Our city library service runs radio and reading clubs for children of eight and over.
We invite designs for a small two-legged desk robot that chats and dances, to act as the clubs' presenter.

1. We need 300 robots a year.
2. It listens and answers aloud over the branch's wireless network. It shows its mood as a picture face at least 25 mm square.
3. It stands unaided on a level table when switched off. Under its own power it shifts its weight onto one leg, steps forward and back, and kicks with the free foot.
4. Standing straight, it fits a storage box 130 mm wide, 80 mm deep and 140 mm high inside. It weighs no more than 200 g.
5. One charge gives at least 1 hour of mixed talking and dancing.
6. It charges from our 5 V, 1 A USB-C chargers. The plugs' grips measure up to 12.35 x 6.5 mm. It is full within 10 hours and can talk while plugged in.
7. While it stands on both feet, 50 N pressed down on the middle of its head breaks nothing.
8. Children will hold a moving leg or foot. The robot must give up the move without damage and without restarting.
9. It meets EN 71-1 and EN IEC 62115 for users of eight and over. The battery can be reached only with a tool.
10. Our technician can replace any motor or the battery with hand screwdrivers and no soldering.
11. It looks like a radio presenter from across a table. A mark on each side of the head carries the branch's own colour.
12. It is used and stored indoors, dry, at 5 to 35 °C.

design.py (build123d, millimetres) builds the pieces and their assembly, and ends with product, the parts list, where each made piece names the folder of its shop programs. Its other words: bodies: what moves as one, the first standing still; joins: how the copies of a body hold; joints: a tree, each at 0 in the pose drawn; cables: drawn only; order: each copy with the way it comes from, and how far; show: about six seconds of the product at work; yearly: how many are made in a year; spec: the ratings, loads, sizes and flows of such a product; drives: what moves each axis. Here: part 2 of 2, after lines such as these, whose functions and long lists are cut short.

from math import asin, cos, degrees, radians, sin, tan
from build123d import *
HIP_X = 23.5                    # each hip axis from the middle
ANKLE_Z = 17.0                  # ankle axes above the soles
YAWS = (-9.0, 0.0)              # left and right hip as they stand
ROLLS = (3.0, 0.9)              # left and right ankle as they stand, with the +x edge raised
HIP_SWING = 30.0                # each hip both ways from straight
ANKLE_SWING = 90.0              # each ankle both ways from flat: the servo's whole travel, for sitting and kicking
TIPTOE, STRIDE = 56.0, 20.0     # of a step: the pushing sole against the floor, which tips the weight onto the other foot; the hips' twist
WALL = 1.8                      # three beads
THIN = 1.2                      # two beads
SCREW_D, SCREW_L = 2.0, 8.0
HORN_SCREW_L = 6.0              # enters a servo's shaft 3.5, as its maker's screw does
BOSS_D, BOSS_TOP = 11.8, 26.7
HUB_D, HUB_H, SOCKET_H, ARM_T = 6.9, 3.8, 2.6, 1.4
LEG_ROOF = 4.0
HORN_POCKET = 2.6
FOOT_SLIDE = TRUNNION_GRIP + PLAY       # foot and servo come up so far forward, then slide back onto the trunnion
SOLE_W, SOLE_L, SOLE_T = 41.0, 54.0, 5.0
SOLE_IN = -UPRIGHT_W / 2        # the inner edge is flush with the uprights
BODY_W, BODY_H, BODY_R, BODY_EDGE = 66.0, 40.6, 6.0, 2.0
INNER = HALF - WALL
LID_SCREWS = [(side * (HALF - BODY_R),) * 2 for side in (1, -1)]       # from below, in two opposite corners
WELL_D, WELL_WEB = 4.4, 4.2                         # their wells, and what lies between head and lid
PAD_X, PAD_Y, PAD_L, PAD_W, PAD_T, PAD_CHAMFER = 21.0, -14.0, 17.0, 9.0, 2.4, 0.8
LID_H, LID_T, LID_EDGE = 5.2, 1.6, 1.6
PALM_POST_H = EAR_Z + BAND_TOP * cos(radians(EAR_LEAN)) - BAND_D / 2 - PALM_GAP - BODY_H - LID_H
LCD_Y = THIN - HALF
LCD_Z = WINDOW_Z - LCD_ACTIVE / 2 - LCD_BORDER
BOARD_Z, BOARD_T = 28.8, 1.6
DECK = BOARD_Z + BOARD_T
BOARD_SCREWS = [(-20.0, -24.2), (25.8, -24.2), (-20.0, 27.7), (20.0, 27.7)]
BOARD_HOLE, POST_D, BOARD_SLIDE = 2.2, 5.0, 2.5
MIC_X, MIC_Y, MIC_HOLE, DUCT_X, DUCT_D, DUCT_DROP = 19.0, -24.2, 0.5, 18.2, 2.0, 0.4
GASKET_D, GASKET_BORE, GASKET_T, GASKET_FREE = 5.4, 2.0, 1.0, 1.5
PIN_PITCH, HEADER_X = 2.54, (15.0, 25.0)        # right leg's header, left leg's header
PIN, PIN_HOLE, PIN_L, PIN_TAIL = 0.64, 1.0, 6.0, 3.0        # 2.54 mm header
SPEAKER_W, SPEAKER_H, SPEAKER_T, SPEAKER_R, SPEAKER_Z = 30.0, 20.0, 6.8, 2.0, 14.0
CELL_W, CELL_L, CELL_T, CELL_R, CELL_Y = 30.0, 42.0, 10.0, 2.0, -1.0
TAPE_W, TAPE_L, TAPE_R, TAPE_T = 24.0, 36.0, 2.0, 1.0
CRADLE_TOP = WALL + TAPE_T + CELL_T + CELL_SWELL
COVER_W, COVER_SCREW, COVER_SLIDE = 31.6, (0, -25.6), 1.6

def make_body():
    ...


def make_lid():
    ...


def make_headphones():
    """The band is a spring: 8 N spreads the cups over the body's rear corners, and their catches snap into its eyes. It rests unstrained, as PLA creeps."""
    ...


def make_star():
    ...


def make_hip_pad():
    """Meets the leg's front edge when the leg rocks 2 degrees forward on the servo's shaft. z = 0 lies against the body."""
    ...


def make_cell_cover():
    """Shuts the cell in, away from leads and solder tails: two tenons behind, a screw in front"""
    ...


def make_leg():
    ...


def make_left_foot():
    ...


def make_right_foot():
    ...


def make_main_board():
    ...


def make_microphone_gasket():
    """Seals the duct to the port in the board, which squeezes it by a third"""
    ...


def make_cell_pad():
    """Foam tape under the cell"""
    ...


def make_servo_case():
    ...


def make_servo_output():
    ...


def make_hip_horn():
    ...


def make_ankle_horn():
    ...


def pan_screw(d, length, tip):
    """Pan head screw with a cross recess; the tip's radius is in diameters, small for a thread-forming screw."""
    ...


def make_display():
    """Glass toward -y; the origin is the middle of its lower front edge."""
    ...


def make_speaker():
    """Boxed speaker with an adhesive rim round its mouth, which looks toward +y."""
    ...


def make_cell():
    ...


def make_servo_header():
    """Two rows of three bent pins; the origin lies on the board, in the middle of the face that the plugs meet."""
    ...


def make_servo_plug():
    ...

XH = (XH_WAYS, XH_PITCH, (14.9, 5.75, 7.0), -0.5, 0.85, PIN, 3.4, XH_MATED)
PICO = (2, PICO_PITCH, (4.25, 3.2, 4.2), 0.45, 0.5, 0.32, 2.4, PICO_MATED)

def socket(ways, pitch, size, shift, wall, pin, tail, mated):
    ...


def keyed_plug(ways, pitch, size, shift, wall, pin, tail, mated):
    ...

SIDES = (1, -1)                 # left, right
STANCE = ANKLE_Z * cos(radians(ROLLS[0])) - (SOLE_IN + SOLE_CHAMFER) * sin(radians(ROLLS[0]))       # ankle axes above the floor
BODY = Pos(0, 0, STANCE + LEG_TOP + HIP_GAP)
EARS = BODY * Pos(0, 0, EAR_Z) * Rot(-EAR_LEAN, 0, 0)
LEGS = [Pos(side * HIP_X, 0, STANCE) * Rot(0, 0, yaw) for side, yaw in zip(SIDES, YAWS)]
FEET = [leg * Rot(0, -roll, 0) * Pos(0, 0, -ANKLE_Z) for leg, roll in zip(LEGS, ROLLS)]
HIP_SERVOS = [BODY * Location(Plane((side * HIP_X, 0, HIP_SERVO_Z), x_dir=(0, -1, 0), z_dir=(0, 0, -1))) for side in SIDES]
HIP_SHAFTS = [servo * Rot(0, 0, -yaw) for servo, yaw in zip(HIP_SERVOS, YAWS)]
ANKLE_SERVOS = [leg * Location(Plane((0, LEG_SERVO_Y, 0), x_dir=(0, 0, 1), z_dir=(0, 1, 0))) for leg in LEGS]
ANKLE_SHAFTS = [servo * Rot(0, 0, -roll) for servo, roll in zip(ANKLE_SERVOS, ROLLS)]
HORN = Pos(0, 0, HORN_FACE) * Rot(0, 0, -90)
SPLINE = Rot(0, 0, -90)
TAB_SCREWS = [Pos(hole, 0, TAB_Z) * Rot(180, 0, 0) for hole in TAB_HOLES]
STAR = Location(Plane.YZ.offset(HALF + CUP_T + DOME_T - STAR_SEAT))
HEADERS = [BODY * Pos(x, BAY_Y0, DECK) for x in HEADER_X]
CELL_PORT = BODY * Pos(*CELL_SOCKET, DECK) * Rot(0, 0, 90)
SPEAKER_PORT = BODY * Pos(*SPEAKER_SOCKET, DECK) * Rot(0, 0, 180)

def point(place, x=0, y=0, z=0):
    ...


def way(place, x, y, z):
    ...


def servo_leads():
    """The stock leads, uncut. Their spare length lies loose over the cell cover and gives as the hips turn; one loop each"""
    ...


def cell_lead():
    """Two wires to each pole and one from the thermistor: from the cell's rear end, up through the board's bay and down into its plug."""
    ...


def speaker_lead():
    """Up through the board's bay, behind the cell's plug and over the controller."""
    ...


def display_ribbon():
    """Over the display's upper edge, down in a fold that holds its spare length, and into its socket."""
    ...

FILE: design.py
if __name__ == "__main__":
    leg, star, pad = make_leg(), make_star(), make_hip_pad()
    case, output, hip_horn, ankle_horn = make_servo_case(), make_servo_output(), make_hip_horn(), make_ankle_horn()
    screw, horn_screw = pan_screw(SCREW_D, SCREW_L, 0.1), pan_screw(SCREW_D, HORN_SCREW_L, 0.4)
    header, plug = make_servo_header(), make_servo_plug()
    assembly = Compound(children=[
        BODY * make_body(),  # Body-1
        BODY * Pos(0, 0, BODY_H) * make_lid(),  # Lid-1
        *[BODY * Pos(x, y, BODY_H - WELL_WEB) * Rot(180, 0, 0) * screw for x, y in LID_SCREWS],  # Lid screw
        EARS * make_headphones(),  # Headphones-1
        *[EARS * Rot(0, 0, turn) * STAR * star for turn in (0, 180)],  # Star
        *[BODY * Pos(side * PAD_X, PAD_Y, 0) * pad for side in SIDES],  # Hip pad
        *[place * leg for place in LEGS],  # Leg
        FEET[0] * make_left_foot(),  # Left foot-1
        FEET[1] * make_right_foot(),  # Right foot-1
        *[place * case for place in HIP_SERVOS + ANKLE_SERVOS],  # Servo case
        *[place * SPLINE * output for place in HIP_SHAFTS + ANKLE_SHAFTS],  # Servo output
        *[place * HORN * hip_horn for place in HIP_SHAFTS],  # Hip horn
        *[place * HORN * ankle_horn for place in ANKLE_SHAFTS],  # Ankle horn
        *[place * tab * screw for place in HIP_SERVOS for tab in TAB_SCREWS],  # Tab screw
        *[place * TAB_SCREWS[1] * screw for place in ANKLE_SERVOS],  # Tab screw
        *[place * HORN * Pos(0, 0, LEG_ROOF - HORN_POCKET) * horn_screw for place in HIP_SHAFTS],  # Hip screw
        *[place * HORN * Pos(0, 0, THIN) * horn_screw for place in ANKLE_SHAFTS],  # Ankle screw
        BODY * Pos(0, LCD_Y, LCD_Z) * make_display(),  # Display-1
        BODY * Pos(0, INNER, SPEAKER_Z) * make_speaker(),  # Speaker-1
        BODY * Pos(0, CELL_Y, WALL) * make_cell_pad(),  # Cell pad-1
        BODY * Pos(0, CELL_Y, WALL + TAPE_T) * make_cell(),  # Cell-1
        BODY * Pos(0, 0, CRADLE_TOP) * make_cell_cover(),  # Cell cover-1
        BODY * Pos(*COVER_SCREW, CRADLE_TOP + WALL) * screw,  # Cover screw-1
        BODY * Pos(MIC_X, MIC_Y, BOARD_Z - GASKET_T) * make_microphone_gasket(),  # Microphone gasket-1
        BODY * Pos(0, 0, BOARD_Z) * make_main_board(),  # Main board-1
        *[BODY * Pos(x, y, DECK) * screw for x, y in BOARD_SCREWS],  # Board screw
        *[place * header for place in HEADERS],  # Servo header
        *[place * Pos(0, 0, row * PIN_PITCH) * plug for row in (0.5, 1.5) for place in HEADERS],  # Servo plug
        CELL_PORT * socket(*XH),  # Cell socket-1
        CELL_PORT * keyed_plug(*XH),  # Cell plug-1
        SPEAKER_PORT * socket(*PICO),  # Speaker socket-1
        SPEAKER_PORT * keyed_plug(*PICO),  # Speaker plug-1
    ])


# ================================================================ Product

BLUE, WHITE = "#79b4f2 plastic", "#f0f0f4 plastic"
SERVO = "micro servo in the SG90 case, 4.8 to 6 V, 0.18 N m stall, 0.65 A, metal gears and shaft with M2 thread, potentiometer"
UP, DOWN = [0, 0, 1], [0, 0, -1]
NAMES = ("left", "right")
ON_BODY = {"Body": 1, "Lid": 1, "Lid screw": 2, "Headphones": 1, "Star": 2, "Hip pad": 2, "Servo case": 2, "Tab screw": 4, "Display": 1, "Speaker": 1,
           "Cell pad": 1, "Cell": 1, "Cell cover": 1, "Cover screw": 1, "Microphone gasket": 1, "Main board": 1, "Board screw": 4,
           "Servo header": 2, "Servo plug": 4, "Cell socket": 1, "Cell plug": 1, "Speaker socket": 1, "Speaker plug": 1}


def printed(name, finish):
    return {name: {"folder": name.lower().replace(" ", "_"), "material": "PLA", "finish": finish}}


def leg_steps(n):
    """Hip servo, leg, then foot and ankle servo as one, for the left (1) or right (2) side."""
    # Every servo is centred before its horn goes on; the rest is trimmed in the controller.
    # The ankle's plug goes ahead through leg, notch and floor, and its lead is drawn up as the foot follows; leads have no step here
    # The ankle's tab screw stands in its tab as the servo goes in, and is driven through the leg's front; it has a step of its own here
    name, place = NAMES[n - 1], LEGS[n - 1]
    ahead, behind, outward = way(place, 0, -1, 0), way(place, 0, 1, 0), way(place, -SIDES[n - 1], 0, 0)
    return [
        {"put": [f"Servo case-{n}", f"Servo output-{n}"], "from": UP, "travel": 50},
        {"put": [f"Tab screw-{2 * n - 1}", f"Tab screw-{2 * n}"], "from": UP, "travel": 45},
        {"group": f"{name} leg", "steps": [{"put": [f"Leg-{n}"]}, {"put": [f"Hip horn-{n}"], "from": UP, "travel": 10}]},
        {"put": [f"@{name} leg"], "from": DOWN, "travel": 10},
        {"put": [f"Hip screw-{n}"], "from": DOWN, "travel": 50},
        {"group": f"{name} foot", "steps": [
            {"put": [f"{name.title()} foot-1"]},
            {"put": [f"Ankle horn-{n}"], "path": [ahead * 6, [0, 0, 25]]},
            {"put": [f"Servo case-{n + 2}", f"Servo output-{n + 2}"], "path": [ahead * (SOCKET_H + 0.2), [0, 0, 25]]},
            {"put": [f"Ankle screw-{n}"], "from": behind, "travel": 15}]},
        {"put": [f"@{name} foot"], "path": [ahead * FOOT_SLIDE, [0, 0, -35]]},
        {"put": [f"Tab screw-{n + 4}"], "path": [ahead * 8.2, outward * 12]},
    ]


def copies(name, count):
    return [f"{name}-{n}" for n in range(1, count + 1)]


def hinge(name, side, upper, lower, servo, axis, swing, straight):
    """A servo's joint. The chain starts at the planted right foot, so on that side the lower link carries the upper."""
    on, moves = (upper, lower)[::side]
    return {"name": name, "type": "hinge", "on": on, "moves": moves, "at": point(servo, z=BOSS_TOP), "axis": Vector(axis) * side,
            "range": [straight - swing, straight + swing]}


def lean(hips, tiptoe):
    """How far the body leans over the right foot while the left sole stands at that angle on its outer edge."""
    lift = ANKLE_Z * cos(radians(tiptoe)) + (SOLE_IN + SOLE_W) * sin(radians(tiptoe)) - STANCE
    return degrees(asin(max(lift, 0) / (2 * HIP_X * cos(radians(hips)))))


def pose(hips, leaning, left_ankle, seconds):
    """Both hips turned alike from straight, the body leaning to its right, and the left foot's outer edge turned down."""
    return {"move": {"left hip": hips - YAWS[0], "right hip": hips - YAWS[1], "left ankle": left_ankle + ROLLS[0], "right ankle": leaning}, "seconds": seconds}


def push(hips, start, end, stages=4):
    """The left foot rolls on its outer edge, and raises or lowers its side of the body."""
    angles = [start + (end - start) * k / stages for k in range(1, stages + 1)]
    return [{**pose(hips, lean(hips, angle), lean(hips, angle) + angle, 0.13), "steady": True} for angle in angles]


def step(start, end, *flourish):
    """The left foot pushes the body over the right, is drawn up, swings round on the hips and is set down."""
    up, down = lean(start, TIPTOE), lean(end, TIPTOE)
    return [*push(start, 0, TIPTOE), pose(start, up, up, 0.2), *flourish, pose(end, down, down, 0.4),
            pose(end, down, down + TIPTOE, 0.2), *push(end, TIPTOE, 0)]


product = {
    "name": "Biped chatting and dancing toy robot",
    "yearly": 300,
    "pieces": {
        **printed("Body", BLUE), **printed("Lid", WHITE), **printed("Headphones", BLUE), **printed("Star", "#e8323f plastic"),
        **printed("Hip pad", BLUE), **printed("Leg", WHITE), **printed("Left foot", BLUE), **printed("Right foot", BLUE),
        **printed("Cell cover", BLUE),
        "Main board": {"folder": "main_board", "material": "FR4", "finish": "green plastic"},
        "Microphone gasket": {"folder": "microphone_gasket", "material": "foam", "finish": "black rubber"},
        "Cell pad": {"folder": "cell_pad", "material": "foam", "finish": "black rubber"},
        "Servo case": {"bought": SERVO, "material": "PC", "finish": "#14308f plastic", "grams": 12.6},
        "Servo output": {"bought": SERVO, "finish": "aluminium", "grams": 0.4},
        "Hip horn": {"bought": "servo cross horn for a 21-tooth spline, short arms", "material": "PA6", "finish": "white plastic", "grams": 0.3},
        "Ankle horn": {"bought": "servo single horn for a 21-tooth spline, short arm", "material": "PA6", "finish": "white plastic", "grams": 0.2},
        "Tab screw": {"bought": "TAPPING 2x8"},
        "Board screw": {"bought": "TAPPING 2x8"},
        "Cover screw": {"bought": "TAPPING 2x8"},
        "Lid screw": {"bought": "TAPPING 2x8"},
        "Hip screw": {"bought": "ISO 7045 M2x6", "finish": "zinc steel", "grams": 0.24},
        "Ankle screw": {"bought": "ISO 7045 M2x6", "finish": "zinc steel", "grams": 0.24},
        "Display": {"bought": "1.54 inch LCD display 240 x 240, ST7789, 3.3 V 0.15 W, 12-way ribbon 40 long", "material": "glass", "finish": "#050608 plastic", "grams": 4.5},
        "Speaker": {"bought": "boxed speaker 2030, 8 ohm 1 W, adhesive rim", "material": "ABS", "finish": "black plastic", "grams": 4.5},
        "Cell": {"bought": "LiPo pouch cell 103040, 3.7 V 1.2 Ah, 5 C, with 7 A protection board and NTC thermistor, five wires", "finish": "aluminium", "grams": 22},
        "Servo header": {"bought": "pin header 2 x 3, 2.54 mm, right angle, 3 A", "material": "PA6", "finish": "black plastic", "grams": 0.5},
        "Servo plug": {"bought": "servo plug, 3 ways, 2.54 mm, 3 A", "material": "PA6", "finish": "black plastic", "grams": 0.4},
        "Cell socket": {"bought": "JST B5B-XH-A socket, 3 A a contact, two to each pole", "material": "PA6", "finish": "#efe6cf plastic", "grams": 0.6},
        "Cell plug": {"bought": "JST XHP-5 plug, 3 A a contact, two to each pole", "material": "PA6", "finish": "white plastic", "grams": 0.5},
        "Speaker socket": {"bought": "Molex 53047-0210 socket, 1 A", "material": "PA6", "finish": "#efe6cf plastic", "grams": 0.1},
        "Speaker plug": {"bought": "Molex 51021-0200 plug, 1 A", "material": "PA6", "finish": "white plastic", "grams": 0.1},
    },
    # The right foot comes first: it is what stays on the floor while the robot dances
    "bodies": {
        **{f"{name} foot": [f"{name.title()} foot-1", f"Servo output-{n + 2}", f"Ankle horn-{n}", f"Ankle screw-{n}"] for n, name in ((2, "right"), (1, "left"))},
        **{f"{name} leg": [f"Leg-{n}", f"Servo output-{n}", f"Hip horn-{n}", f"Hip screw-{n}", f"Servo case-{n + 2}", f"Tab screw-{n + 4}"] for n, name in enumerate(NAMES, 1)},
        "body": [copy for name, count in ON_BODY.items() for copy in copies(name, count)],
    },
    "joins": [
        ["Lid-1", "Body-1", "snap"], ["Headphones-1", "Body-1", "snap"],
        *[[f"Star-{n}", "Headphones-1", "glue"] for n in (1, 2)],
        *[[f"Hip pad-{n}", "Body-1", "glue"] for n in (1, 2)],
        *[[taped, "Body-1", "glue"] for taped in ("Display-1", "Speaker-1", "Cell pad-1", "Microphone gasket-1")],
        ["Cell-1", "Cell pad-1", "glue"],
        *[[part, "Main board-1", "solder"] for part in ("Servo header-1", "Servo header-2", "Cell socket-1", "Speaker socket-1")],
        *[[f"Servo plug-{n + 1}", f"Servo header-{n % 2 + 1}", "press"] for n in range(4)],
        ["Cell plug-1", "Cell socket-1", "press"], ["Speaker plug-1", "Speaker socket-1", "press"],
        # The horns' machine screws, by their threads in the metal shafts
        *[[f"Hip screw-{n}", f"Servo output-{n}", "press"] for n in (1, 2)],
        *[[f"Ankle screw-{n}", f"Servo output-{n + 2}", "press"] for n in (1, 2)],
    ],
    # Ranges are the controller's. The feet would meet only on tiptoe with the hips turned far against each other, which no move asks
    "joints": [
        *[hinge(f"{name} hip", side, "body", f"{name} leg", servo, UP, HIP_SWING, -yaw) for name, side, servo, yaw in zip(NAMES, SIDES, HIP_SERVOS, YAWS)],
        *[hinge(f"{name} ankle", side, f"{name} leg", f"{name} foot", servo, way(servo, 0, 0, 1), ANKLE_SWING, roll)
          for name, side, servo, roll in zip(NAMES, SIDES, ANKLE_SERVOS, ROLLS)],
    ],
    "drives": [{"joint": joint, "by": [f"Servo case-{n}", f"Servo output-{n}"], "rated": 0.06, "peak": 0.18, "speed": 500}
               for n, joint in enumerate(("left hip", "right hip", "left ankle", "right ankle"), 1)],
    # Rails
    #   VBUS  5 V, 0.6 A from the USB-C socket J1: charger U3, which gives the cell 298 mA and watches its thermistor; lamp D2; VLOG
    #   VBAT  3.7 V from the cell (6 A), by two wires and two 3 A contacts to each pole of BT1; the slide switch SW1 turns on Q1
    #   VSYS  3.7 V behind Q1 and the resettable fuse F1: step-up U5. 2 A while it dances; 5 A with all four servos stalled,
    #         which cell, plug and copper bear; F1 (holds 2.6 A, trips at 5) opens under their rating, the cell's protection at 7 A
    #   +5V   5 V, 3 A from U5, 330 uF: four servos, 0.25 A each at work and 0.65 A at stall; VLOG
    #   VLOG  4.7 V from VBUS through D3 while it is plugged in, else 5 V through Q3: step-down U4, amplifier U6
    #         so it talks on its cable while the cell charges and finishes, and a sagging cell doesn't reach the controller
    #   +3V3  3.3 V, 1 A from U4, which SW1 holds off: controller U1, microphone U7, display
    # Loads
    #   left hip and ankle servo: IO40 and IO41, lower and upper pins of J4; right hip and ankle: IO38 and IO39, J3; driver and potentiometer are in each servo
    #   the controller sees a stall as a sag of VSYS at IO4, and ends it by stopping the pulses
    #   the servo plugs have no key, as sold: plus lies in the middle, so a reversed one does no harm
    #   speaker: U6, two-wire lead to J5; display and its backlight (Q2): ribbon to J6; microphone and button SW2 sit on the board
    "cables": servo_leads() + cell_lead() + speaker_lead() + display_ribbon(),
    "order": [
        {"put": ["Body-1"]},
        {"put": ["Hip pad-1", "Hip pad-2"], "from": DOWN, "travel": 10},
        *leg_steps(1),
        *leg_steps(2),
        {"put": ["Speaker-1", "Cell pad-1", "Microphone gasket-1"], "from": UP, "travel": 50},
        {"put": ["Cell-1"], "from": UP, "travel": 50},
        {"put": ["Cell cover-1"], "path": [[0, -COVER_SLIDE, 0], [0, 0, 35]]},
        {"put": ["Cover screw-1"], "from": UP, "travel": 40},
        {"put": ["Display-1"], "from": UP, "travel": 50},
        # The servo leads are long enough to be plugged with the board in hand; the ribbon hangs over the front rim until the board is screwed down
        {"group": "board", "steps": [
            {"put": ["Main board-1"]},
            {"put": ["Servo header-1", "Servo header-2", "Cell socket-1", "Speaker socket-1"], "from": UP, "travel": 15},
            {"put": ["Servo plug-1", "Servo plug-2"], "path": [[0, PIN_L + 1, 0], [0, 0, 20]]},
            {"put": ["Servo plug-3", "Servo plug-4"], "path": [[0, PIN_L + 1, 0], [0, 0, 20]]}]},
        {"put": ["@board"], "path": [[0, 0, 0.6], [0, -BOARD_SLIDE, 0], [0, 0, 25]]},
        {"put": copies("Board screw", 4), "from": UP, "travel": 25},
        {"put": ["Speaker plug-1", "Cell plug-1"], "from": UP, "travel": 20},
        {"put": ["Lid-1"], "from": UP, "travel": 10},
        {"put": ["Lid screw-1", "Lid screw-2"], "from": DOWN, "travel": 50},
        {"group": "headphones", "steps": [{"put": ["Headphones-1"]}, {"put": ["Star-1"], "from": [1, 0, 0], "travel": 10}, {"put": ["Star-2"], "from": [-1, 0, 0], "travel": 10}]},
        {"put": ["@headphones"], "from": [0, 1, 0], "travel": 60},
    ],
    "show": [
        {"light": True, "seconds": 0.2},
        pose(0, 0, 0, 0.2),
        *step(0, STRIDE),
        *step(STRIDE, -STRIDE, pose(0, lean(STRIDE, TIPTOE), -ANKLE_SWING, 0.5)),
        *step(-STRIDE, 0),
        {"move": {"left hip": 0, "right hip": 0, "left ankle": 0, "right ankle": 0}, "seconds": 0.2},
    ],
    # Watts are the mean of talking (1 W) and dancing (7 W) in use; the loads are a hand pressing on the lid's post, and stalled servos
    "spec": {"grams": 182, "size": [None, None, 122], "volts": 3.7, "watts": 2.5, "run_hours": 1, "use": "toy",
             "loads": [{"on": "Lid-1", "newtons": 50, "way": DOWN, "at": point(BODY, z=BODY_H + LID_H + PALM_POST_H)},
                       *[{"joint": f"{name} {joint}", "newton_metres": 0.18} for name in NAMES for joint in ("hip", "ankle")]]},
}
